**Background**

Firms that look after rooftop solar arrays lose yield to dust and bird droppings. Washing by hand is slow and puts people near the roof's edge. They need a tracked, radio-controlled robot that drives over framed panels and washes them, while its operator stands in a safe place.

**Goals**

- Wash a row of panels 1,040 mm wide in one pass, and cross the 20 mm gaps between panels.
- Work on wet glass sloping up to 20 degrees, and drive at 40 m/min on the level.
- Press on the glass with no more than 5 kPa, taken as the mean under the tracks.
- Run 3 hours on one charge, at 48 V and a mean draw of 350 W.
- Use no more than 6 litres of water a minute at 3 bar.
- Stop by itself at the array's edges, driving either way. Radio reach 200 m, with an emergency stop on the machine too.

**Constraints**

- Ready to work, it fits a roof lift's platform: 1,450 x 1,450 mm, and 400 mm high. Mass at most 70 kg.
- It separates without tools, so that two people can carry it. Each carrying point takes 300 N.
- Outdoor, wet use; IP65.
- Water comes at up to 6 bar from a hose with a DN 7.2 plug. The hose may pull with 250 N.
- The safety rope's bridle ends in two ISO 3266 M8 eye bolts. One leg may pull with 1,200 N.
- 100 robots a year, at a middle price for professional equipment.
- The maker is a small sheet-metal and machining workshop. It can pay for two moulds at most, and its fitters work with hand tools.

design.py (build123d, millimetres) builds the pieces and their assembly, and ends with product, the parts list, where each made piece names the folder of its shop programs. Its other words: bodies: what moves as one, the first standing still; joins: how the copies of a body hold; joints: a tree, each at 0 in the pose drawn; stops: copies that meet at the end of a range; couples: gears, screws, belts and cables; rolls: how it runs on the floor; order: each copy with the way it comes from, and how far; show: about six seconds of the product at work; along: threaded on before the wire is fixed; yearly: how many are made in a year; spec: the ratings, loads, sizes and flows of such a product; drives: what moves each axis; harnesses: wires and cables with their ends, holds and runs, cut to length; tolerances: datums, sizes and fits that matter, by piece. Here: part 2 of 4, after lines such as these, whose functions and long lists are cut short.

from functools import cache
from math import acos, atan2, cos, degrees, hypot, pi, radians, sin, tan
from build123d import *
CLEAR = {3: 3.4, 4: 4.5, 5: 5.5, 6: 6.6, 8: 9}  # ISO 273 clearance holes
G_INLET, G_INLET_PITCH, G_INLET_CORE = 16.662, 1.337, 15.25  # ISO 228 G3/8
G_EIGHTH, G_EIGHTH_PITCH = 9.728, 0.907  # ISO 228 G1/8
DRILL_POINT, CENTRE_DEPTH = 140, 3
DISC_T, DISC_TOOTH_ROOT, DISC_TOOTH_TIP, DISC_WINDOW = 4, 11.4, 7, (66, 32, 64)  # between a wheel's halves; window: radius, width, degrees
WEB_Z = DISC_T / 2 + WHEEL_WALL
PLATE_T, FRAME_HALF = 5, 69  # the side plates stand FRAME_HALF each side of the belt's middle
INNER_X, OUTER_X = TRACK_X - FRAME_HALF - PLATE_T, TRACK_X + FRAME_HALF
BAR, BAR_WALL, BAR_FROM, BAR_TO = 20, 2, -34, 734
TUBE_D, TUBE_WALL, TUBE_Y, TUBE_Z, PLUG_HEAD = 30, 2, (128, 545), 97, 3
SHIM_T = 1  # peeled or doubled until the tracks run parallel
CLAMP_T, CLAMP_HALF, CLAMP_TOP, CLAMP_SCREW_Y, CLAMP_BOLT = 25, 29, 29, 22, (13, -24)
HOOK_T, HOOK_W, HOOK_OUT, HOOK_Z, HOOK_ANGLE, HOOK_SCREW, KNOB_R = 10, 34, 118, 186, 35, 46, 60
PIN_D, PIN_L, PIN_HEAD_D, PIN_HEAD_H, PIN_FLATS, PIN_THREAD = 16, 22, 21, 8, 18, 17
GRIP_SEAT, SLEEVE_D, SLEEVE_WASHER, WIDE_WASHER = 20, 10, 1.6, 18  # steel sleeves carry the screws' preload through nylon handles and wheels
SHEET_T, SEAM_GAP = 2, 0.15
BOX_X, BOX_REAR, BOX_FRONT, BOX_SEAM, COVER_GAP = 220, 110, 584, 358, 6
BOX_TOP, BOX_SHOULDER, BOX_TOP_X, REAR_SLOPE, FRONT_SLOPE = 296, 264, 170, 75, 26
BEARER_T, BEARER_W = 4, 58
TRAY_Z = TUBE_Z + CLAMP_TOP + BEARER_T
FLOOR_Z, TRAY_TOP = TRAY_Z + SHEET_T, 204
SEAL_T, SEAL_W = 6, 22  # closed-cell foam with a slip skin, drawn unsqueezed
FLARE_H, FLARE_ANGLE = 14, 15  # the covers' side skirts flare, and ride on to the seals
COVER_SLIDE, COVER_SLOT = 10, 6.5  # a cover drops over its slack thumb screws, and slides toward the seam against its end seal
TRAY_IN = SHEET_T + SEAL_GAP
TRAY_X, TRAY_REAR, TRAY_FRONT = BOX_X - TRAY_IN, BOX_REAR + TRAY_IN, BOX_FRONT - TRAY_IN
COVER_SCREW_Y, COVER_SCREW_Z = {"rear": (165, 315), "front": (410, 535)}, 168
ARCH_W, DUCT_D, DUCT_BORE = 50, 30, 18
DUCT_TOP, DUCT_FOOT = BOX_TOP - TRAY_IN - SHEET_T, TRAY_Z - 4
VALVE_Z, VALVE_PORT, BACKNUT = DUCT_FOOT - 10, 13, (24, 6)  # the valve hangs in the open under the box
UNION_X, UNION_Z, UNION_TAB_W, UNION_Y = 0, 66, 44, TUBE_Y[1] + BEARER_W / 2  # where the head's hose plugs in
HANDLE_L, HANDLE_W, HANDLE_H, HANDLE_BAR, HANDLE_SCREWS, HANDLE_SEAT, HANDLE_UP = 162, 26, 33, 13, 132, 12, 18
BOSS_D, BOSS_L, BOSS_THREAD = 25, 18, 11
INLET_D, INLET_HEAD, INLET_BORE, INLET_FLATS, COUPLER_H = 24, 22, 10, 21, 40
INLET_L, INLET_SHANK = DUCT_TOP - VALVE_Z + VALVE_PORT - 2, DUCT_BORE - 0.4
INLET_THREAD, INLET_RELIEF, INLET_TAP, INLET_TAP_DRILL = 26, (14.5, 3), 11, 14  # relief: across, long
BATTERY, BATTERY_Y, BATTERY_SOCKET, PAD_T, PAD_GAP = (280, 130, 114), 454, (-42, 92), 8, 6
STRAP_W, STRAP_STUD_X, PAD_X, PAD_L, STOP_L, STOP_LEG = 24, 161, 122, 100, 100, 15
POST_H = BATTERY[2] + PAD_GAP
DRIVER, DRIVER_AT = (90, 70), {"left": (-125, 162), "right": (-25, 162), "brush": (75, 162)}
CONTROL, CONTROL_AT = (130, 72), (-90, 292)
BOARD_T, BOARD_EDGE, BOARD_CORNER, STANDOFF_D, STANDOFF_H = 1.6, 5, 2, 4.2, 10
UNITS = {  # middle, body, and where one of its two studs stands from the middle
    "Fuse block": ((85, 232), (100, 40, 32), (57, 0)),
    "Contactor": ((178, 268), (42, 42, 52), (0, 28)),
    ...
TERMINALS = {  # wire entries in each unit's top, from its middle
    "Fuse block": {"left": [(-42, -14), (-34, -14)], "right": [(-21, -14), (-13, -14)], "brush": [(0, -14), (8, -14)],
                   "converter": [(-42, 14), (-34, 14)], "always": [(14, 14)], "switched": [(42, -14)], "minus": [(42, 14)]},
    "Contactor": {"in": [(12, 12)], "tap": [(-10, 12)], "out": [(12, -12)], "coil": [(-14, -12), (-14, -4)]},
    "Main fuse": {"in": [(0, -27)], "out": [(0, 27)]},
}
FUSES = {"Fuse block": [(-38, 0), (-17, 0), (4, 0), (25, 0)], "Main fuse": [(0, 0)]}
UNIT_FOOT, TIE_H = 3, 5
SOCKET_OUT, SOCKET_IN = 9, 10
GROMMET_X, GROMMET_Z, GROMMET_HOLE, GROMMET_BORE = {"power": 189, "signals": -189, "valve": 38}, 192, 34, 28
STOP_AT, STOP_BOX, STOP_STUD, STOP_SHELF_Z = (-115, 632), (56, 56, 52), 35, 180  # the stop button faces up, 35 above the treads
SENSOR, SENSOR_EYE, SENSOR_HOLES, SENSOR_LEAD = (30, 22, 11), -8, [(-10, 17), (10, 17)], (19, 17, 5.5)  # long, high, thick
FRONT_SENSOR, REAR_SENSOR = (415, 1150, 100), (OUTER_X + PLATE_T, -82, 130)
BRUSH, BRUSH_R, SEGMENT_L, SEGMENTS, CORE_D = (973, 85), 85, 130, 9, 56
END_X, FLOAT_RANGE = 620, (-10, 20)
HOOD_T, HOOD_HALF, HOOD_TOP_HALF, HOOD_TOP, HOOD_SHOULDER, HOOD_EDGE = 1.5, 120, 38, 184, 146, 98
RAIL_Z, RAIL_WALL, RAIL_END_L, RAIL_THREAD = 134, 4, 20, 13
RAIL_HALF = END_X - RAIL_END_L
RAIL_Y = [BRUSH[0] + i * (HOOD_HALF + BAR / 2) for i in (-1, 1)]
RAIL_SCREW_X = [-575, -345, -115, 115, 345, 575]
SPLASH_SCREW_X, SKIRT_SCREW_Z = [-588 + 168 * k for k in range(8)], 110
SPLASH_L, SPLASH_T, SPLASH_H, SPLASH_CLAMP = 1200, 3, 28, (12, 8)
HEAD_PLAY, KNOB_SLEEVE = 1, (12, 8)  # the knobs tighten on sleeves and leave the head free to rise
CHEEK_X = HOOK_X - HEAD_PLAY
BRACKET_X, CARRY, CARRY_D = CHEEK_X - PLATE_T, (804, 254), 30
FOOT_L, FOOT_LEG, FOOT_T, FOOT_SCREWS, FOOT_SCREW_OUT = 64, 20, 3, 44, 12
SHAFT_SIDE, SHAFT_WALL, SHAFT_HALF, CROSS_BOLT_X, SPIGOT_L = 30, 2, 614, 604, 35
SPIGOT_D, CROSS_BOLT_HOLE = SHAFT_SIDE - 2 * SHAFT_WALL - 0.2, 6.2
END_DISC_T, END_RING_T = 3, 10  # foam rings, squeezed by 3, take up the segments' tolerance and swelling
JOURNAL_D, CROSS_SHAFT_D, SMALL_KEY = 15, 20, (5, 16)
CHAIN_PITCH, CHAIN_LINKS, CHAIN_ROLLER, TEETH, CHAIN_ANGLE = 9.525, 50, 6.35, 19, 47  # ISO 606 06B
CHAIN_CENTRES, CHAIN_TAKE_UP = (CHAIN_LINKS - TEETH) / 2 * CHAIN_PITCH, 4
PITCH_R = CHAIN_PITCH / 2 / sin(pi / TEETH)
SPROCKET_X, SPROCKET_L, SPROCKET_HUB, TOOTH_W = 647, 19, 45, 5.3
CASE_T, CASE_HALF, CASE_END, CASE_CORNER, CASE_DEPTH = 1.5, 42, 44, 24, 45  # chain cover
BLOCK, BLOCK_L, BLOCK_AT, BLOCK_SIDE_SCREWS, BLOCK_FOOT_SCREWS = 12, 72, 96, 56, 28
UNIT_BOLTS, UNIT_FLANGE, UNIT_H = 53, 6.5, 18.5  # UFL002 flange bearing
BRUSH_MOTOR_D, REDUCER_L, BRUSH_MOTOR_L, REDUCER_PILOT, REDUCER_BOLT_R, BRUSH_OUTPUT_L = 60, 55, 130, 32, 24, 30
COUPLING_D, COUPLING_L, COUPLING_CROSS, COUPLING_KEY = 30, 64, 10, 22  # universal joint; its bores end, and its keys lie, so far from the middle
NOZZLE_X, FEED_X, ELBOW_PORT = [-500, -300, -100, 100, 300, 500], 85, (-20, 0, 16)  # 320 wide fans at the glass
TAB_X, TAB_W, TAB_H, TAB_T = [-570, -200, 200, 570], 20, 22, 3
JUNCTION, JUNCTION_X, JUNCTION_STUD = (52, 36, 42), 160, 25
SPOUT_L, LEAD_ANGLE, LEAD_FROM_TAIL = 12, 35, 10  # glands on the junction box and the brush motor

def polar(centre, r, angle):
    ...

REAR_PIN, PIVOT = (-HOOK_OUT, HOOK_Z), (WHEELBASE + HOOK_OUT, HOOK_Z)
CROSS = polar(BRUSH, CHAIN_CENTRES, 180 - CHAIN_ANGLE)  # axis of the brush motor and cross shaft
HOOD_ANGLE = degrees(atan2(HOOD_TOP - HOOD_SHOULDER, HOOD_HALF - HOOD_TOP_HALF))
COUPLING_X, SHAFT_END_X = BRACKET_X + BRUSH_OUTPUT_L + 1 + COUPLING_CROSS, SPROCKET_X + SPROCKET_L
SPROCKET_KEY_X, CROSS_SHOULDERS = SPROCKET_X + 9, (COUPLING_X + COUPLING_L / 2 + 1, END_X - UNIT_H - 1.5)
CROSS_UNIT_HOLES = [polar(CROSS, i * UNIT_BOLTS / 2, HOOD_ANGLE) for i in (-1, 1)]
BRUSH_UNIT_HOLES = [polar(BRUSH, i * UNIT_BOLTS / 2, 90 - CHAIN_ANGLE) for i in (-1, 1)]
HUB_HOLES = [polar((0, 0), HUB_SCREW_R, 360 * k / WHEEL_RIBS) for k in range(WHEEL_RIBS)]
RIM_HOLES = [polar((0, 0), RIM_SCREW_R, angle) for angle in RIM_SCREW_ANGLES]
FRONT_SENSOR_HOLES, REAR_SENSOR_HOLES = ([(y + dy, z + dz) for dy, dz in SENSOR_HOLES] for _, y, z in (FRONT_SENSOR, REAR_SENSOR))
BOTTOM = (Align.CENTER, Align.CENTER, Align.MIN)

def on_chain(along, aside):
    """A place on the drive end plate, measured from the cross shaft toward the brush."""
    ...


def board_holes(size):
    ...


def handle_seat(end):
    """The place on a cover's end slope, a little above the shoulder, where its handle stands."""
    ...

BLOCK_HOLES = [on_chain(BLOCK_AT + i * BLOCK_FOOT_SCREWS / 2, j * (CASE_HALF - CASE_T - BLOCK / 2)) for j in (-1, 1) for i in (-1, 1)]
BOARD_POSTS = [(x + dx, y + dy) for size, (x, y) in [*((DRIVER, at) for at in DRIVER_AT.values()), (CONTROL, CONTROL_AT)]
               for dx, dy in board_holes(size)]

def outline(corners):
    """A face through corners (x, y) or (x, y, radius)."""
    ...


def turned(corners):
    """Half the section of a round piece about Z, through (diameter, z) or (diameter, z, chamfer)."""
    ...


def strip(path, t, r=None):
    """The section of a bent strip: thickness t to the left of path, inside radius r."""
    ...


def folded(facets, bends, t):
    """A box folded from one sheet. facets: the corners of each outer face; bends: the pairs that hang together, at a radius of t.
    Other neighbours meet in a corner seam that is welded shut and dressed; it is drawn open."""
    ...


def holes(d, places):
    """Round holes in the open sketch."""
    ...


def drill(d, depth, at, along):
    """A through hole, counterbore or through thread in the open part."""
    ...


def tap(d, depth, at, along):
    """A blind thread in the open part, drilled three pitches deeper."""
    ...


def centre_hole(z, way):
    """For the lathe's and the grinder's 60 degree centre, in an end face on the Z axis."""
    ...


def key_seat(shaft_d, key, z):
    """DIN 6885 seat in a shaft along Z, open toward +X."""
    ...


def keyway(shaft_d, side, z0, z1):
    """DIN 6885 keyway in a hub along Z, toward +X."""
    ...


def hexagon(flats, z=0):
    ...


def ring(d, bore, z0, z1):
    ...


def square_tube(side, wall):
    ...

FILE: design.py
@cache
def make_bearer():
    with BuildPart() as bearer:
        with BuildSketch():
            RectangleRounded(2 * INNER_X - 4, BEARER_W, 3)
            holes(12, [(x, y - TUBE_Y[0]) for x, y in BOARD_POSTS if y < TUBE_Y[0] + BEARER_W / 2])  # lets the press reach the standoffs
            with GridLocations(2 * INNER_X - CLAMP_T, 2 * CLAMP_SCREW_Y, 2, 2):
                SlotCenterToCenter(2 * SHIM_T, CLEAR[6], mode=Mode.SUBTRACT)
        extrude(amount=BEARER_T)
    return bearer.part


def box_section(inset, foot):
    """The covers' cross section, moved in by inset: from the right foot over the top to the left one."""
    slope = atan2(BOX_TOP - BOX_SHOULDER, BOX_X - BOX_TOP_X)
    right = [(BOX_X - inset, foot), (BOX_X - inset, BOX_SHOULDER - inset * tan(pi / 4 - slope / 2)), (BOX_TOP_X - inset * tan(slope / 2), BOX_TOP - inset)]
    return right + [(-x, z) for x, z in right[::-1]]


@cache
def make_arch():
    with BuildPart() as arch:
        extrude(Plane.XZ * strip(box_section(TRAY_IN, TRAY_TOP), SHEET_T), ARCH_W / 2, both=True)
        with BuildSketch(Plane.XY.offset(DUCT_TOP)):  # keys the inlet by its flats
            Circle(INLET_D / 2 + 0.3)
            Rectangle(2 * INLET_D, INLET_FLATS + 0.4, mode=Mode.INTERSECT)
        extrude(amount=SHEET_T, mode=Mode.SUBTRACT)
    return arch.part


@cache
def make_inlet_duct():
    """Welded all round to arch and floor: the water passes through the box inside it, and every joint lies in the open"""
    with BuildPart() as duct:
        revolve(ring(DUCT_D, DUCT_BORE, DUCT_FOOT, DUCT_TOP))
    return duct.part


@cache
def make_union_tab():
    half, top = UNION_TAB_W / 2, TRAY_Z - UNION_Z
    with BuildPart() as tab:
        with BuildSketch():
            add(outline([(-half, top), (-half, -16, 12), (half, -16, 12), (half, top)]))
            holes(16.4, [(0, 0)])
        extrude(amount=BEARER_T)
    return tab.part


@cache
def make_stop_shelf():
    out = STOP_AT[1] - TRAY_FRONT
    with BuildPart() as shelf:
        extrude(Plane.YZ * strip([(STOP_BOX[1] / 2, 0), (-out, 0), (-out, FLOOR_Z + 4 - STOP_SHELF_Z)], BEARER_T, 5), STOP_STUD + 8, both=True)
        Hole(9)
        with GridLocations(2 * STOP_STUD, 0, 2, 1):
            Hole(CLEAR[4] / 2)
    return shelf.part


@cache
def make_handle_boss():
    """Welded all round inside a cover: a blind thread that lets no water in."""
    with BuildPart() as boss:
        Cylinder(BOSS_D / 2, BOSS_L, align=BOTTOM)
        tap(6, BOSS_THREAD, (0, 0, 0), (0, 0, 1))
    return boss.part


@cache
def make_bulkhead():
    with BuildPart() as bulkhead:
        with BuildSketch():
            add(outline([(x, z, SHEET_T + 0.5) for x, z in box_section(TRAY_IN + SHEET_T, FLOOR_Z)]))
            holes(GROMMET_HOLE, [(x, GROMMET_Z) for x in GROMMET_X.values()])
        extrude(amount=SHEET_T)
    return bulkhead.part


@cache
def make_arch_seal():
    with BuildPart() as seal:
        extrude(Plane.XZ * strip(box_section(TRAY_IN - SEAL_T, TRAY_TOP), SEAL_T), ARCH_W / 2 - 3, both=True)
        Hole(INLET_FLATS / 2)
    return seal.part


@cache
def make_rim_seal():
    with BuildPart() as seal:
        with BuildSketch(Plane((0, (TRAY_REAR + TRAY_FRONT) / 2, TRAY_TOP))):
            wide, long = 2 * TRAY_X, TRAY_FRONT - TRAY_REAR
            Rectangle(wide + 2 * SEAL_T, long + 2 * SEAL_T)
            Rectangle(wide, long, mode=Mode.SUBTRACT)
        extrude(amount=-SEAL_W)
    return seal.part


def make_cover(end):
    y0, y1, y2 = ((BOX_REAR, BOX_REAR + REAR_SLOPE, BOX_SEAM - COVER_GAP / 2) if end == "rear"
                  else (BOX_FRONT, BOX_FRONT - FRONT_SLOPE, BOX_SEAM + COVER_GAP / 2))
    x, xt, top, mid, foot = BOX_X, BOX_TOP_X, BOX_TOP, BOX_SHOULDER, TRAY_Z
    facets = [[(-xt, y1, top), (xt, y1, top), (xt, y2, top), (-xt, y2, top)],
              [(-xt, y1, top), (xt, y1, top), (x, y0, mid), (-x, y0, mid)], [(-x, y0, mid), (x, y0, mid), (x, y0, foot), (-x, y0, foot)]]
    for i in (-1, 1):
        facets += [[(i * xt, y1, top), (i * xt, y2, top), (i * x, y2, mid), (i * x, y0, mid)],
                   [(i * x, y0, mid), (i * x, y2, mid), (i * x, y2, foot), (i * x, y0, foot)]]
    with BuildPart() as cover:
        add(folded(facets, [(0, 1), (1, 2), (0, 3), (3, 4), (0, 5), (5, 6)], SHEET_T))
        drill(INLET_D + 2, SHEET_T, (0, BOX_SEAM, top), (0, 0, -1))
        way, knee = 1 if end == "rear" else -1, foot + FLARE_H
        skirt = Plane.XZ.offset(-y2)
        for i in (-1, 1):
            flare = [(i * (x + FLARE_H * tan(radians(FLARE_ANGLE))), foot + 0.6), (i * x, knee + 0.6), (i * x, knee + 4)]
            for section, mode in ((Pos(i * x, foot) * Face.make_rect(4 * SHEET_T, 2 * (FLARE_H + 4)), Mode.SUBTRACT), (strip(flare[::i], SHEET_T), Mode.ADD)):
                extrude(skirt * section, abs(y2 - y0) - SHEET_T - SEAM_GAP, dir=(0, -way, 0), mode=mode)
        with BuildSketch(Plane.YZ):
            for y in COVER_SCREW_Y[end]:
                with Locations((y + way * COVER_SLIDE / 2, COVER_SCREW_Z)):
                    SlotCenterToCenter(COVER_SLIDE, COVER_SLOT)
                with Locations((y + way * COVER_SLIDE, foot)):
                    RectangleRounded(COVER_SLOT + 2, 2 * (COVER_SCREW_Z - foot) + COVER_SLOT + 2, 1)
        extrude(amount=2 * x, both=True, mode=Mode.SUBTRACT)
        with Locations(handle_seat(end)), GridLocations(HANDLE_SCREWS, 0, 2, 1):
            Hole(CLEAR[6] / 2, SHEET_T)
        if end == "front":  # leaves the switches and sockets on the tray's front wall free
            with BuildSketch(Plane((0, y0, foot), x_dir=(1, 0, 0), z_dir=(0, -1, 0))):
                RectangleRounded(2 * x - 34, 2 * (TRAY_TOP - SEAL_W - foot), 5)
            extrude(amount=SHEET_T, mode=Mode.SUBTRACT)
    return cover.part


@cache
def make_rear_cover():
    return make_cover("rear")


@cache
def make_front_cover():
    return make_cover("front")


@cache
def make_cover_handle():
    end, inner, under = HANDLE_L / 2, HANDLE_SCREWS - HANDLE_L / 2, HANDLE_H - HANDLE_BAR
    side = [(inner - 10, under, 10), (inner + 2, 0), (end, 0), (end, 16, 10), (end - 16, HANDLE_H, 12)]
    with BuildPart() as handle:
        extrude(Plane.XZ * outline(side + [(-x, *rest) for x, *rest in side[::-1]]), HANDLE_W / 2, both=True)
        fillet([e for e in handle.edges() if abs(abs(e.center().Y) - HANDLE_W / 2) < 0.01 and e.center().Z > 0.01], 3)
        for i in (-1, 1):
            drill(SLEEVE_D + 0.3, HANDLE_H, (i * HANDLE_SCREWS / 2, 0, 0), (0, 0, 1))
            drill(WIDE_WASHER + 1, HANDLE_H, (i * HANDLE_SCREWS / 2, 0, HANDLE_SEAT), (0, 0, 1))
    return handle.part


@cache
def make_water_inlet():
    """One piece from above the covers to below the floor; ISO 228 G3/8 inside its head for the coupler, and at its foot for back nut and valve."""
    (relief, neck), thread_end, floor = INLET_RELIEF, INLET_THREAD - INLET_L, INLET_HEAD - INLET_TAP_DRILL
    cone = (G_INLET_CORE - INLET_BORE) / 2 / tan(radians(DRILL_POINT / 2))
    with BuildPart() as inlet:
        revolve(turned([(INLET_BORE, -INLET_L), (G_INLET, -INLET_L, 1), (G_INLET, thread_end), (relief, thread_end), (relief, thread_end + neck),
                        (INLET_SHANK, thread_end + neck), (INLET_SHANK, 0), (INLET_D, 0), (INLET_D, INLET_HEAD, 0.5), (G_INLET, INLET_HEAD),
                        (G_INLET, INLET_HEAD - INLET_TAP), (G_INLET_CORE, INLET_HEAD - INLET_TAP), (G_INLET_CORE, floor), (INLET_BORE, floor - cone)]))
        with Locations(*[(0, j * INLET_D / 2) for j in (-1, 1)]):
            Box(INLET_D, INLET_D - INLET_FLATS, INLET_HEAD, align=BOTTOM, mode=Mode.SUBTRACT)
    return inlet.part


@cache
def make_hose_coupler():
    """Takes the hose's DN 7.2 plug, which turns freely in it."""
    d, top, bore = INLET_D, COUPLER_H, 7.2
    with BuildPart() as coupler:
        revolve(turned([(0, -9), (G_INLET, -9, 1), (G_INLET, 0), (20, 0), (20, 10), (d, 10, 0.8), (d, top - 5, 1.5), (20, top - 5), (20, top, 1),
                        (12, top, 0.5), (12, top - 20), (0, top - 20)]))
        extrude(hexagon(INLET_FLATS), 8)
        Hole(bore / 2)
        for z in (16, 21, 26):  # grip grooves in the release sleeve
            revolve(ring(d, d - 1.2, z, z + 1.2), mode=Mode.SUBTRACT)
    return coupler.part


@cache
def make_water_valve():
    """Hangs under z = 0 by its G3/8 port; the push-in outlet looks along -X, the coil along +X."""
    with BuildPart() as valve:
        with Locations((0, 0, -22)):
            Box(40, 32, 44)
        with Locations((38, 0, -27)):
            Box(36, 30, 30)
        with Locations(Plane((-20, 0, -30), z_dir=(-1, 0, 0))):
            Cylinder(9, 16, align=BOTTOM)
        drill(G_INLET, VALVE_PORT, (0, 0, 0), (0, 0, -1))
        drill(INLET_BORE, 36, (0, 0, 0), (0, 0, -1))
        drill(8, 36, (0, 0, -30), (-1, 0, 0))
    return valve.part


@cache
def make_battery():
    with BuildPart() as battery:
        Box(*BATTERY, align=BOTTOM)
        fillet(battery.edges().filter_by(Axis.Z), 8)
        chamfer(battery.edges().group_by(Axis.Z)[-1], 3)
        with Locations(*[(i * 85, 0, BATTERY[2]) for i in (-1, 1)]):  # finger recesses
            Box(26, 80, 30, mode=Mode.SUBTRACT)
        with Locations((BATTERY[0] / 2, *BATTERY_SOCKET)):  # XT60 socket
            Box(6, 20, 12)
    return battery.part


@cache
def make_battery_stop():
    with BuildPart() as stop:
        extrude(outline([(0, 0), (STOP_LEG, 0), (STOP_LEG, SHEET_T), (SHEET_T, SHEET_T), (SHEET_T, STOP_LEG), (0, STOP_LEG)]), STOP_L / 2, both=True)
    return stop.part


@cache
def make_battery_strap():
    """Slides off its posts sideways once the wing nuts are slack."""
    with BuildPart() as strap:
        with BuildSketch():
            RectangleRounded(2 * STRAP_STUD_X + 26, STRAP_W, 4)
            with GridLocations(2 * PAD_X, 0, 2, 1):
                RectangleRounded(STRAP_W, PAD_L, 3)
            with Locations(*[(i * STRAP_STUD_X, -STRAP_W / 2) for i in (-1, 1)]):
                SlotCenterToCenter(STRAP_W, 7, rotation=90, mode=Mode.SUBTRACT)
        extrude(amount=PLATE_T)
    return strap.part


@cache
def make_battery_post():
    with BuildPart() as post:
        extrude(hexagon(10), POST_H)
        revolve(turned([(0, POST_H), (6, POST_H), (6, POST_H + 20, 0.6), (0, POST_H + 20)]))
        drill(6, 16, (0, 0, 0), (0, 0, 1))  # M6
    return post.part


@cache
def make_battery_pad():
    with BuildPart() as pad:
        with BuildSketch():
            RectangleRounded(STRAP_W, PAD_L, 3)
        extrude(amount=PAD_T)
    return pad.part


def make_board(size):
    with BuildPart() as board:
        with BuildSketch():
            RectangleRounded(*size, BOARD_CORNER)
            holes(3.2, board_holes(size))
        extrude(amount=BOARD_T)
    return board.part


@cache
def make_driver_board():
    return make_board(DRIVER)


@cache
def make_control_board():
    return make_board(CONTROL)


@cache
def make_unit(body, stud):
    """A potted or cased electrical unit with two mounting ears."""
    with BuildPart() as unit:
        Box(*body, align=BOTTOM)
        fillet(unit.edges().filter_by(Axis.Z), 3)
        chamfer(unit.edges().group_by(Axis.Z)[-1], 1)
        with BuildSketch():
            SlotCenterToCenter(2 * hypot(*stud), 12, rotation=degrees(atan2(stud[1], stud[0])))
            holes(CLEAR[4], [stud, (-stud[0], -stud[1])])
        extrude(amount=UNIT_FOOT)
    return unit.part


@cache
def make_electrical(name):
    _, body, stud = UNITS[name]
    with BuildPart() as unit:
        add(make_unit(body, stud))
        for place in sum(TERMINALS.get(name, {}).values(), []):
            drill(5, 1.5, (*place, body[2]), (0, 0, -1))
        for place in FUSES.get(name, []):  # ISO 8820-3 blade fuses
            with Locations((*place, body[2])):
                Box(17, 5, 6, align=BOTTOM)
    return unit.part


@cache
def make_junction_box():
    with BuildPart() as box:
        add(make_unit(JUNCTION, (0, JUNCTION_STUD)))
        with Locations(*[Plane((-JUNCTION[0] / 2, i * JUNCTION[1] / 4, JUNCTION[2] / 2), z_dir=(-1, 0, 0)) for i in (-1, 1)]):
            Cone(7, 6, SPOUT_L, align=BOTTOM)
    return box.part


# ---------------------------------------------------------------- panel parts: the wall's outer face on z = 0, outside toward +z
@cache
def make_gland(thread, cable):
    with BuildPart() as gland:
        revolve(turned([(0, -8), (thread, -8), (thread, 5), (thread + 3, 5), (thread + 3, 20, 3), (0, 20)]))
        extrude(hexagon(thread + 4), 3.5)
        Hole(cable / 2)
    return gland.part


@cache
def make_edge_sensor():
    """Lies on either flat side; it looks along -Y, and its lead leaves along +X."""
    long, _, thick = SENSOR
    with BuildPart() as sensor:
        Box(*SENSOR, align=(Align.CENTER, Align.MIN, Align.MIN))
        fillet(sensor.edges().filter_by(Axis.Z), 1.5)
        with Locations(Plane(SENSOR_LEAD, z_dir=(-1, 0, 0))):
            Cylinder(3, SENSOR_LEAD[0] - long / 2, align=BOTTOM)
        drill(9, 0.5, (SENSOR_EYE, 0, thick / 2), (0, 1, 0))
        with Locations(*SENSOR_HOLES):
            Hole(CLEAR[3] / 2)
    return sensor.part


@cache
def make_socket(thread, nose):
    with BuildPart() as socket:
        revolve(turned([(0, -SOCKET_IN), (thread, -SOCKET_IN), (thread, 0), (nose, 0), (nose, SOCKET_OUT, 0.5), (0, SOCKET_OUT)]))
        extrude(hexagon(thread + 4), 3)
    return socket.part


@cache
def make_stop_box():
    with BuildPart() as box:
        add(make_unit(STOP_BOX, (STOP_STUD, 0)))
        revolve(turned([(0, -SPOUT_L), (12, -SPOUT_L), (14, 0), (0, 0)]))
        drill(22, 30, (0, 0, STOP_BOX[2]), (0, 0, -1))
    return box.part


@cache
def make_stop_button():
    with BuildPart() as button:
        revolve(turned([(0, -28), (19, -28), (19, -14), (22, -14), (22, 0), (29, 0), (29, 8, 1), (18, 8), (18, 16), (40, 16), (40, 27, 4), (0, 27)]))
    return button.part


@cache
def make_main_switch():
    with BuildPart() as switch:
        with Locations((0, 0, -SHEET_T - 18)):
            Box(44, 40, 36)
        revolve(ring(22, 0, -SHEET_T, 10))
        with Locations((0, 0, 10)):
            Box(6, 20, 16, align=BOTTOM)
    return switch.part


@cache
def make_aerial():
    with BuildPart() as aerial:
        revolve(turned([(0, -9), (12, -9), (12, 0), (22, 0), (22, 8, 2), (12, 8), (12, 48, 2), (0, 48)]))
        with Locations(Plane((0, 0, 40), z_dir=(0, -1, 0))):  # the whip stands upright, above the treads
            Cone(4.5, 3.5, 100, align=BOTTOM)
    return aerial.part


@cache
def make_vent():
    with BuildPart() as vent:
        revolve(turned([(0, 3), (6, 3), (6, -8), (12, -8), (12, 0), (17, 0), (17, 7, 2), (0, 7)]))
    return vent.part


@cache
def make_drain():
    """Its stub is slotted down to the floor."""
    with BuildPart() as drain:
        add(make_vent())
        with Locations((0, 0, -8)):
            Box(12, 2, 8 - SHEET_T, align=BOTTOM, mode=Mode.SUBTRACT)
    return drain.part


@cache
def make_brush_socket():
    with BuildPart() as socket:
        revolve(turned([(0, -12), (16, -12), (16, 0), (23, 0), (23, 3), (17, 3), (17, 14), (0, 14)]))
    return socket.part


@cache
def make_water_coupling():
    with BuildPart() as coupling:
        revolve(turned([(0, -16), (16, -16, 1), (16, 0), (17, 0), (17, 20, 1), (0, 20)]))
        extrude(hexagon(22), 4)
        Hole(4)
    return coupling.part


@cache
def make_grommet():
    lip = GROMMET_HOLE + 6
    with BuildPart() as grommet:
        revolve(turned([(GROMMET_BORE, -2.5, 1), (lip, -2.5, 1), (lip, 0), (GROMMET_HOLE, 0), (GROMMET_HOLE, SHEET_T), (lip, SHEET_T),
                        (lip, SHEET_T + 2.5, 1), (GROMMET_BORE, SHEET_T + 2.5, 1)]))
    return grommet.part


@cache
def make_tie_mount():
    with BuildPart() as mount:
        Box(19, 19, 1.5, align=BOTTOM)
        Box(9, 7, 5, align=BOTTOM)
        with Locations((0, 0, 1.5)):
            Box(5, 7, 2, align=BOTTOM, mode=Mode.SUBTRACT)
    return mount.part


# ================================================================ brush head
@cache
def make_hood():
    side = [(HOOD_HALF, HOOD_EDGE), (HOOD_HALF, HOOD_SHOULDER), (HOOD_TOP_HALF, HOOD_TOP)]
    path = [(BRUSH[0] + y, z) for y, z in side] + [(BRUSH[0] - y, z) for y, z in side[::-1]]
    rear = BRUSH[0] - HOOD_HALF
    with BuildPart() as hood:
        extrude(Plane.YZ * strip(path, HOOD_T), END_X - 0.5, both=True)
        for x in RAIL_SCREW_X:
            drill(CLEAR[5], HOOD_T, (x, rear, RAIL_Z), (0, 1, 0))  # M4, with play for the welded frame
        for x in TAB_X:
            drill(CLEAR[5], HOOD_T, (x, BRUSH[0] + HOOD_HALF, SKIRT_SCREW_Z), (0, -1, 0))
        for x in SPLASH_SCREW_X:
            drill(CLEAR[5], HOOD_T, (x, rear, SKIRT_SCREW_Z), (0, 1, 0))
        with Locations((0, BRUSH[0], HOOD_TOP)), GridLocations(2 * (CHEEK_X + FOOT_SCREW_OUT), FOOT_SCREWS, 2, 2):
            Hole(CLEAR[6] / 2, HOOD_T)
        with Locations((JUNCTION_X, BRUSH[0], HOOD_TOP)), GridLocations(0, 2 * JUNCTION_STUD, 1, 2):
            Hole(CLEAR[4] / 2, HOOD_T)
    return hood.part


@cache
def make_hood_rail():
    with BuildPart() as rail:
        extrude(square_tube(BAR, RAIL_WALL), RAIL_HALF, both=True)
        for x in RAIL_SCREW_X:
            drill(4, RAIL_WALL, (BAR / 2, 0, x), (-1, 0, 0))  # M4
    return rail.part


@cache
def make_rail_end():
    """Welded all round to the hood rail and the spray bar; its thread is blind, so the water stays in."""
    with BuildPart() as end:
        Box(BAR, BAR, RAIL_END_L, align=BOTTOM)
        tap(6, RAIL_THREAD, (0, 0, RAIL_END_L), (0, 0, -1))
    return end.part


@cache
def make_splash_strip():
    with BuildPart() as rubber:
        with BuildSketch():
            with Locations((0, (SPLASH_CLAMP[0] - SPLASH_H) / 2)):
                Rectangle(SPLASH_L, SPLASH_H)
            holes(CLEAR[5], [(x, 0) for x in SPLASH_SCREW_X])
        extrude(amount=SPLASH_T)
    return rubber.part


@cache
def make_strip_clamp():
    with BuildPart() as clamp:
        Box(SPLASH_L, *SPLASH_CLAMP, align=BOTTOM)
        with Locations(*[(x, 0) for x in SPLASH_SCREW_X]):
            Hole(2.5)  # M5
    return clamp.part


def bracket_sketch():
    """Hooks over the pin from above; the knob's sleeve in the arc slot keeps it on, and the slot's ends limit the float."""
    y, rail, rail_top, over = BRUSH[0], RAIL_Y[0] - BAR / 2, RAIL_Z + BAR / 2, HOOD_TOP + 1
    with BuildSketch(mode=Mode.PRIVATE) as bracket:
        add(outline([(rail, rail_top), (y - HOOD_HALF - 2, rail_top), (y - HOOD_HALF - 2, HOOD_SHOULDER + 0.5),
                     (y - HOOD_TOP_HALF, over, 5), (y + HOOD_TOP_HALF, over, 5), (*polar((y + HOOD_TOP_HALF, over), 58, -HOOD_ANGLE), 2),
                     (1066, 178, 6), (1028, 219, 14), (958, 210, 30), (896, 232, 30), (838, 236, 14), (822, 274, 18), (784, 274, 18),
                     (776, 254, 8), (750, 242, 20), (734, 204, 12), (786, 168, 8), (PIVOT[0] + 14, 168, 5)]))
        holes(CLEAR[6], [CARRY])  # vents the welded tube
        with Locations((PIVOT[0], PIVOT[1] - 15)):
            SlotCenterToCenter(30, PIN_D + 0.3, rotation=90, mode=Mode.SUBTRACT)
        with BuildLine(mode=Mode.PRIVATE):
            path = CenterArc(PIVOT, KNOB_R, 180 - HOOK_ANGLE - FLOAT_RANGE[1] + 0.2, FLOAT_RANGE[1] - FLOAT_RANGE[0] - 0.4)
        SlotArc(path, KNOB_SLEEVE[0] + 0.5, mode=Mode.SUBTRACT)
    return bracket.sketch


@cache
def make_head_bracket():
    with BuildPart() as bracket:
        extrude(bracket_sketch(), PLATE_T)
    return bracket.part


@cache
def make_motor_bracket():
    with BuildPart() as bracket:
        extrude(bracket_sketch(), PLATE_T)
        with Locations(CROSS):
            Hole((REDUCER_PILOT + 0.5) / 2)
            with PolarLocations(REDUCER_BOLT_R, 4, HOOD_ANGLE + 45):
                Hole(CLEAR[5] / 2)
    return bracket.part


@cache
def make_bracket_foot():
    with BuildPart() as foot:
        extrude(outline([(0, 0), (FOOT_LEG, 0), (FOOT_LEG, FOOT_T), (FOOT_T, FOOT_T), (FOOT_T, FOOT_LEG), (0, FOOT_LEG)]), FOOT_L / 2, both=True)
        for i in (-1, 1):
            drill(CLEAR[6], FOOT_T, (FOOT_SCREW_OUT, 0, i * FOOT_SCREWS / 2), (0, 1, 0))
    return foot.part


@cache
def make_carry_tube():
    with BuildPart() as tube:
        revolve(ring(CARRY_D, CARRY_D - 2 * TUBE_WALL, -BRACKET_X, BRACKET_X))
    return tube.part


def end_plate_sketch(top):
    side = [(30, 48, 14), (62, HOOD_EDGE, 14), (150, HOOD_EDGE, 8), (150, 152, 20), (114, top - 32, 20), (52, top, 20)]
    with BuildSketch(mode=Mode.PRIVATE) as plate:
        add(outline([(BRUSH[0] + y, z, r) for y, z, r in side] + [(BRUSH[0] - y, z, r) for y, z, r in side[::-1]]))
    return plate.sketch


def end_plate_holes():
    """The roller's bearings slide along the chain to set its slack. With its nuts and cross bolt off, a stub pulls out through the plate
    with its bearing and sprocket, and the roller drops free."""
    holes(CLEAR[6], [(y, RAIL_Z) for y in RAIL_Y])
    holes(SHAFT_SIDE, [BRUSH])
    with Locations(*BRUSH_UNIT_HOLES):
        Rectangle(CLEAR[6] + CHAIN_TAKE_UP, CLEAR[6], rotation=-CHAIN_ANGLE, mode=Mode.SUBTRACT)


def case_plan(grow=0):
    """The chain cover's outline, along and beside the chain from the cross shaft."""
    half, end, cut = CASE_HALF + grow, CASE_END + grow, CASE_CORNER + grow * 0.6
    top = [(cut - end, half), (-end, half - cut), (-end, cut - half), (cut - end, -half)]
    return top + [(CHAIN_CENTRES - along, -aside) for along, aside in top]


@cache
def make_idle_end_plate():
    with BuildPart() as plate:
        with BuildSketch():
            add(end_plate_sketch(HOOD_TOP + 18))
            end_plate_holes()
            holes(7, [(BRUSH[0] + i * y, z) for i in (-1, 1) for y, z in ((102, 164), (75, 177), (48, 189), (16, 192))])
        extrude(amount=PLATE_T)
    return plate.part


@cache
def make_drive_end_plate():
    with BuildPart() as plate:
        with BuildSketch():
            add(end_plate_sketch(HOOD_TOP + 8))
            add(outline([(*on_chain(*p), 12) for p in case_plan(3)]))
            end_plate_holes()
            holes(CLEAR[6], CROSS_UNIT_HOLES)
            holes(18, [CROSS])
            holes(CLEAR[5], BLOCK_HOLES)
        extrude(amount=PLATE_T)
    return plate.part


@cache
def make_chain_cover():
    plan = case_plan()
    walls = [[(*a, CASE_DEPTH), (*b, CASE_DEPTH), (*b, 0), (*a, 0)] for a, b in zip(plan, plan[1:] + plan[:1])]
    with BuildPart() as cover:
        add(folded([[(*p, CASE_DEPTH) for p in plan], *walls], [(0, k) for k in range(1, 9)], CASE_T))
        for i in (-1, 1):
            drill(CLEAR[5], 2 * CASE_HALF, (BLOCK_AT + i * BLOCK_SIDE_SCREWS / 2, -CASE_HALF, BLOCK / 2), (0, 1, 0))
    return cover.part


@cache
def make_cover_block():
    with BuildPart() as block:
        Box(BLOCK_L, BLOCK, BLOCK)
        for i in (-1, 1):  # M5
            drill(5, BLOCK, (i * BLOCK_FOOT_SCREWS / 2, 0, BLOCK / 2), (0, 0, -1))
            drill(5, BLOCK, (i * BLOCK_SIDE_SCREWS / 2, BLOCK / 2, 0), (0, -1, 0))
    return block.part


@cache
def make_brush_shaft():
    with BuildPart() as shaft:
        extrude(square_tube(SHAFT_SIDE, SHAFT_WALL), SHAFT_HALF, both=True)
        for i in (-1, 1):
            drill(CROSS_BOLT_HOLE, SHAFT_SIDE, (SHAFT_SIDE / 2, 0, i * CROSS_BOLT_X), (-1, 0, 0))
    return shaft.part


def make_stub(end, keyed):
    """A journal of the roller; z counts from the middle of the brush."""
    start, shoulder = SHAFT_HALF - SPIGOT_L, END_X + PLATE_T - 1
    with BuildPart() as stub:
        revolve(turned([(0, start), (SPIGOT_D, start, 1), (SPIGOT_D, SHAFT_HALF, 0.5), (19, SHAFT_HALF), (19, shoulder),
                        (JOURNAL_D - 0.02, shoulder), (JOURNAL_D - 0.02, end, 0.5), (0, end)]))
        drill(CROSS_BOLT_HOLE, SHAFT_SIDE, (SHAFT_SIDE / 2, 0, CROSS_BOLT_X), (-1, 0, 0))
        if keyed:
            key_seat(JOURNAL_D, SMALL_KEY, SPROCKET_KEY_X)
    return stub.part


@cache
def make_drive_stub():
    return make_stub(SHAFT_END_X, True)


@cache
def make_idle_stub():
    return make_stub(END_X + PLATE_T + 20, False)


@cache
def make_brush_segment():
    rows, tufts = 2, 18
    with BuildPart() as segment:
        Cylinder(CORE_D / 2, SEGMENT_L, align=BOTTOM)
        step = 360 / tufts
        star = outline([polar((0, 0), r, (k + share) * step) for k in range(tufts)
                        for r, share in ((CORE_D / 2 + 2, -0.5), (BRUSH_R, -0.48), (BRUSH_R, 0), (BRUSH_R, 0.48))])
        for k in range(rows):  # tufts drawn as solid fans
            extrude(Pos(0, 0, k * SEGMENT_L / rows + 0.3) * Rot(0, 0, k * step / rows) * star, SEGMENT_L / rows - 0.6)
        Box(SHAFT_SIDE + 0.3, SHAFT_SIDE + 0.3, SEGMENT_L, align=BOTTOM, mode=Mode.SUBTRACT)
    return segment.part

def make_brush_end(thick):
    with BuildPart() as disc:
        with BuildSketch():
            Circle(CORE_D / 2)
            Rectangle(SHAFT_SIDE + 0.4, SHAFT_SIDE + 0.4, mode=Mode.SUBTRACT)
        extrude(amount=thick)
    return disc.part


@cache
def make_brush_end_disc():
    """Bears on the cross bolt's washers"""
    return make_brush_end(END_DISC_T)


@cache
def make_brush_end_ring():
    return make_brush_end(END_RING_T)


@cache
def make_flange_housing():
    with BuildPart() as housing:
        with BuildSketch():
            add(outline([(-44, 0, 7), (0, -20, 18), (44, 0, 7), (0, 20, 18)]))
            holes(7, [(i * UNIT_BOLTS / 2, 0) for i in (-1, 1)])
        extrude(amount=UNIT_FLANGE)
        revolve(turned([(0, 0), (35, 0), (35, 12, 1.5), (0, 12)]))
        revolve(turned([(0, 0), (21.2, 0), (21.2, 3), (26.2, 3), (26.2, 9), (21.2, 9), (21.2, 12), (0, 12)]), mode=Mode.SUBTRACT)
    return housing.part


@cache
def make_flange_insert():
    with BuildPart() as insert:
        revolve(turned([(JOURNAL_D, 0.5), (21, 0.5), (21, 3.1), (26, 3.1), (26, 8.9), (21, 8.9), (21, 12.5), (23, 12.5), (23, UNIT_H), (JOURNAL_D, UNIT_H)]))
        drill(4, 12, (0, 0, UNIT_H - 3), (0, 1, 0))  # M4
    return insert.part


@cache
def make_cross_shaft():
    """z counts from the middle of the head."""
    d, start, (step, shoulder) = JOURNAL_D - 0.02, COUPLING_X + COUPLING_CROSS + 1, CROSS_SHOULDERS
    with BuildPart() as shaft:
        revolve(turned([(0, start), (d, start, 0.5), (d, step), (CROSS_SHAFT_D, step, 0.5), (CROSS_SHAFT_D, shoulder, 0.5), (d, shoulder),
                        (d, SHAFT_END_X, 0.5), (0, SHAFT_END_X)]))
        centre_hole(SHAFT_END_X, -1)
        for z in (COUPLING_X + COUPLING_KEY, SPROCKET_KEY_X):
            key_seat(JOURNAL_D, SMALL_KEY, z)
    return shaft.part


@cache
def make_coupling():
    """DIN 808 universal joint: with the self-aligning bearing at its far end, the cross shaft follows any pull of the welded frame.
    Its cross lies under a boot, and is drawn solid"""
    half = COUPLING_L / 2
    hub = [(COUPLING_D - 4, COUPLING_CROSS - 3), (COUPLING_D, COUPLING_CROSS), (COUPLING_D, half, 1), (JOURNAL_D, half, 0.5),
           (JOURNAL_D, COUPLING_CROSS), (0, COUPLING_CROSS)]
    with BuildPart() as coupling:
        revolve(turned(hub + [(d, -z, *c) for d, z, *c in hub[::-1]]))
        for i in (-1, 1):
            keyway(JOURNAL_D, SMALL_KEY[0], *sorted((i * COUPLING_CROSS, i * half)))
            drill(6, COUPLING_D / 2, (0, 0, i * COUPLING_KEY), (0, 1, 0))  # M6
    return coupling.part


@cache
def make_sprocket():
    with BuildPart() as sprocket:
        with BuildSketch():
            Circle(PITCH_R + 2.4)
            with PolarLocations(PITCH_R, TEETH):
                Circle(CHAIN_ROLLER / 2 + 0.05, mode=Mode.SUBTRACT)
                Polygon((-1.2, -2.9), (4, -5.2), (4, 5.2), (-1.2, 2.9), align=None, mode=Mode.SUBTRACT)
        extrude(amount=TOOTH_W)
        Cylinder(SPROCKET_HUB / 2, SPROCKET_L, align=BOTTOM)
        Hole(JOURNAL_D / 2)
        keyway(JOURNAL_D, SMALL_KEY[0], 0, SPROCKET_L)
        drill(6, SPROCKET_HUB / 2, (0, 0, SPROCKET_L - 5), (0, 1, 0))  # M6
    return sprocket.part


@cache
def make_chain():
    """From the cross shaft along +X to the brush; the rollers that lie in the teeth are left out."""
    with BuildPart() as chain:
        with BuildSketch(Plane.XY.offset(-2.6), Plane.XY.offset(TOOTH_W + 0.2)), Locations((CHAIN_CENTRES / 2, 0)):
            SlotCenterToCenter(CHAIN_CENTRES, 2 * PITCH_R + 8.2)
            SlotCenterToCenter(CHAIN_CENTRES, 2 * PITCH_R - 8.2, mode=Mode.SUBTRACT)
        extrude(amount=2.4)
        with Locations((CHAIN_CENTRES / 2, 0, TOOTH_W / 2)), GridLocations(CHAIN_PITCH, 2 * PITCH_R, 12, 2):
            Cylinder(CHAIN_ROLLER / 2, TOOTH_W + 1)
    return chain.part


@cache
def make_star_knob():
    with BuildPart() as knob:
        with BuildSketch(Plane.XY.offset(14)) as star:
            Circle(20)
            with PolarLocations(22, 7):
                Circle(6, mode=Mode.SUBTRACT)
            fillet(star.vertices(), 2.5)
        extrude(amount=13)
        fillet(knob.edges().group_by(Axis.Z)[-1], 2)
        revolve(turned([(0, -20), (8, -20, 0.8), (8, 0), (19, 0), (21, 14), (0, 14)]))
    return knob.part


# ---------------------------------------------------------------- brush gearmotor: mounting face on z = 0, output toward +z
@cache
def make_brush_reducer():
    with BuildPart() as case:
        revolve(turned([(JOURNAL_D + 0.1, 3), (REDUCER_PILOT, 3, 0.5), (REDUCER_PILOT, 0), (BRUSH_MOTOR_D, 0, 1), (BRUSH_MOTOR_D, -REDUCER_L, 1),
                        (48, -REDUCER_L), (48, -18), (JOURNAL_D + 0.1, -18)]))
        for k in range(4):
            drill(5, 10, (*polar((0, 0), REDUCER_BOLT_R, 90 * k), 0), (0, 0, -1))  # M5
    return case.part


@cache
def make_brush_output():
    with BuildPart() as shaft:
        revolve(turned([(0, -22), (8.2, -22), (8.2, -34), (44, -34), (44, -18.1), (JOURNAL_D - 0.02, -18.1), (JOURNAL_D - 0.02, BRUSH_OUTPUT_L, 0.5), (0, BRUSH_OUTPUT_L)]))
        key_seat(JOURNAL_D, SMALL_KEY, COUPLING_X - COUPLING_KEY - BRACKET_X)
    return shaft.part


@cache
def make_brush_stator():
    front, tail = -REDUCER_L, -REDUCER_L - BRUSH_MOTOR_L
    with BuildPart() as stator:
        revolve(turned([(8.1, front), (BRUSH_MOTOR_D, front, 1), (BRUSH_MOTOR_D, tail + 20), (BRUSH_MOTOR_D - 2, tail + 19), (BRUSH_MOTOR_D, tail + 18),
                        (BRUSH_MOTOR_D, tail, 3), (0, tail), (0, tail + 3), (8.1, tail + 3), (8.1, tail + 12), (41, tail + 12), (41, front - 10),
                        (8.1, front - 10)]))
        with Locations(Plane((*polar((0, 0), BRUSH_MOTOR_D / 2 - 2, LEAD_ANGLE), tail + LEAD_FROM_TAIL), z_dir=(*polar((0, 0), 1, LEAD_ANGLE), 0))):
            Cone(7, 6, SPOUT_L + 2, align=BOTTOM)
    return stator.part


@cache
def make_brush_rotor():
    front, back = -REDUCER_L - 10.1, -REDUCER_L - BRUSH_MOTOR_L + 12.1
    with BuildPart() as rotor:
        revolve(turned([(0, back - 8), (8, back - 8), (8, back), (20, back), (20, back + 20), (40, back + 20), (40, front - 5), (14, front - 5),
                        (14, front), (8, front), (8, -22.2), (0, -22.2)]))
    return rotor.part


# ---------------------------------------------------------------- spray bar
@cache
def make_spray_bar():
    """The hood's front rail: fed from above, it sprays straight down ahead of the brush"""
    with BuildPart() as bar:
        extrude(Plane.YZ * square_tube(BAR, RAIL_WALL), RAIL_HALF, both=True)
        for x in NOZZLE_X:
            drill(G_EIGHTH, RAIL_WALL, (x, 0, -BAR / 2), (0, 0, 1))
        drill(G_EIGHTH, RAIL_WALL, (FEED_X, 0, BAR / 2), (0, 0, -1))
    return bar.part


@cache
def make_spray_bar_tab():
    with BuildPart() as tab:
        with BuildSketch():
            top = RAIL_Z - BAR / 2 - SKIRT_SCREW_Z
            add(outline([(-TAB_W / 2, top), (-TAB_W / 2, top - TAB_H, 5), (TAB_W / 2, top - TAB_H, 5), (TAB_W / 2, top)]))
            holes(CLEAR[4], [(0, 0)])
        extrude(amount=TAB_T)
    return tab.part


@cache
def make_sensor_tab():
    root, (_, y, z), (long, high, _) = RAIL_Y[1] + BAR / 2, FRONT_SENSOR, SENSOR
    with BuildPart() as tab:
        with BuildSketch():
            add(outline([(root, RAIL_Z + 7), (root, RAIL_Z - 7), (y - long / 2, z + 6, 5), (y + long / 2 + 3, z + 6, 5), (y + long / 2 + 3, z + high + 4, 5)]))
            holes(3, FRONT_SENSOR_HOLES)  # M3
        extrude(amount=PLATE_T)
    return tab.part


@cache
def make_nozzle():
    with BuildPart() as nozzle:
        revolve(turned([(0, -6.5), (G_EIGHTH, -6.5, 0.5), (G_EIGHTH, 0), (10, 0), (10, 11, 2), (0, 11)]))
        extrude(hexagon(14), 6)
        revolve(turned([(0, -6.5), (5, -6.5), (5, 7), (1, 9), (1, 11), (0, 11)]), mode=Mode.SUBTRACT)
        with Locations((0, 0, 11)):
            Box(10, 1.4, 2, mode=Mode.SUBTRACT)
    return nozzle.part


@cache
def make_spray_elbow():
    """G1/8 below z = 0; the push-in port looks along -X."""
    with BuildPart() as elbow:
        revolve(turned([(0, -5), (G_EIGHTH, -5, 0.5), (G_EIGHTH, 0), (15, 0), (15, 26, 3), (0, 26)]))
        with Locations(Plane(ELBOW_PORT, z_dir=(1, 0, 0))):
            Cylinder(7, -ELBOW_PORT[0], align=BOTTOM)
        drill(6.5, 26, (0, 0, -5), (0, 0, 1))
        drill(7.5, -ELBOW_PORT[0], ELBOW_PORT, (1, 0, 0))
    return elbow.part


# ================================================================ where each copy goes, in the order of assembly
AT, TIES, BODIES, JOINS, JOINTS, COUPLES, STOPS, DRIVES = {}, {}, {"frame": []}, [], [], [], [], []
UP, DOWN, FORE, AFT, RIGHT, LEFT = (0, 0, 1), (0, 0, -1), (0, 1, 0), (0, -1, 0), (1, 0, 0), (-1, 0, 0)
SIDES = {"right": 1, "left": -1}
TRACK_RATIO, BRUSH_RATIO, MOTOR_RPM = 45, 12, 3000


def add_copy(piece, place, body):
    AT.setdefault(piece, []).append(place)
    BODIES.setdefault(body, []).append(name := f"{piece}-{len(AT[piece])}")
    return name


def facing(at, way, x_dir=None):
    return Location(Plane(at, x_dir=x_dir, z_dir=way))


def side(s, x, y=0, z=0, way=1):
    """A place on side s, with Z outward (way -1: inward) and Y up."""
    return facing((s * x, y, z), (s * way, 0, 0), (0, s * way, 0))


def slab(s, x, t, y=0, z=0):
    """A place for a plate, drawn as seen from the right, that fills x to x + t on side s."""
    return side(1, x if s > 0 else -x - t, y, z)


def axis_of(place):
    return [round(v, 6) for v in Plane(place).z_dir]


class Bench:
    """One sub-assembly: its steps, and the body that its pieces belong to unless they name another."""

    def __init__(self, name, body="frame"):
        self.name, self.body, self.steps = name, body, []

    def put(self, piece, *places, way=None, travel=40, body=None, **joins):
        """Puts copies, each from its own +Z unless way says otherwise. weld=, press=, glue=, clamp=: what they are joined to."""
        names, ways = [add_copy(piece, place, body or self.body) for place in places], {}
        for name, place in zip(names, places):
            ways.setdefault(tuple(way or axis_of(place)), []).append(name)
            JOINS.extend([name, other, kind] for kind, others in joins.items() for other in ([others] if isinstance(others, str) else others))
        self.steps += [{"put": some, "from": list(come), "travel": travel} for come, some in ways.items()]
        return names[0] if len(names) == 1 else names

    def unit(self, parts, way, travel=40):
        """Puts the parts of one bought unit together: (piece, place, body)."""
        names = [add_copy(*part) for part in parts]
        self.steps.append({"put": names, "from": list(way), "travel": travel})
        return names

    def bearing(self, size, place, inner_body, outer_body):
        return self.unit([(f"Bearing {size} inner", place, inner_body), (f"Bearing {size} outer", place, outer_body)], axis_of(place))

    def bolt(self, screw, places, grip):
        """Screws with lock nuts behind a grip of so many millimetres."""
        self.put(screw, *places, travel=grip + 14)
        self.put("Lock nut " + screw.split()[-1][:2], *[p * Pos(0, 0, -grip) * Rot(180, 0, 0) for p in places], travel=12)

    def fit(self, other, way, travel, then=None):
        moves = {"path": [[travel * v for v in way], then]} if then else {"from": list(way), "travel": travel}
        self.steps += [{"group": other.name, "steps": other.steps}, {"put": ["@" + other.name], **moves}]


def hinge(name, on, at, axis=LEFT, moves=None, **more):
    JOINTS.append({"name": name, "type": "hinge", "on": on, "moves": moves or name, "at": list(at), "axis": list(axis), **more})


def wheel(name, hub_piece, disc_piece, place):
    bench = Bench(name, name)
    hub = bench.put(hub_piece, place)
    inner, _, outer = [bench.put(piece, p, way=axis_of(place), travel=130) for piece, p in (
        ("Wheel half", place * Rot(180, 0, 0) * Pos(0, 0, DISC_T / 2)), (disc_piece, place), ("Wheel half", place * Pos(0, 0, DISC_T / 2)))]
    for piece, z in (("Wheel sleeve", -WEB_Z), ("Wide washer M6", WEB_Z), ("Cap screw M6x25, thread lock", WEB_Z + SLEEVE_WASHER)):
        bench.put(piece, *[place * Pos(*p, z) for p in HUB_HOLES], travel=75)
    bench.bolt("Button screw M6x20", [place * Pos(*p, WEB_Z) for p in RIM_HOLES], 2 * WEB_Z)
    return bench, hub, [inner, outer]
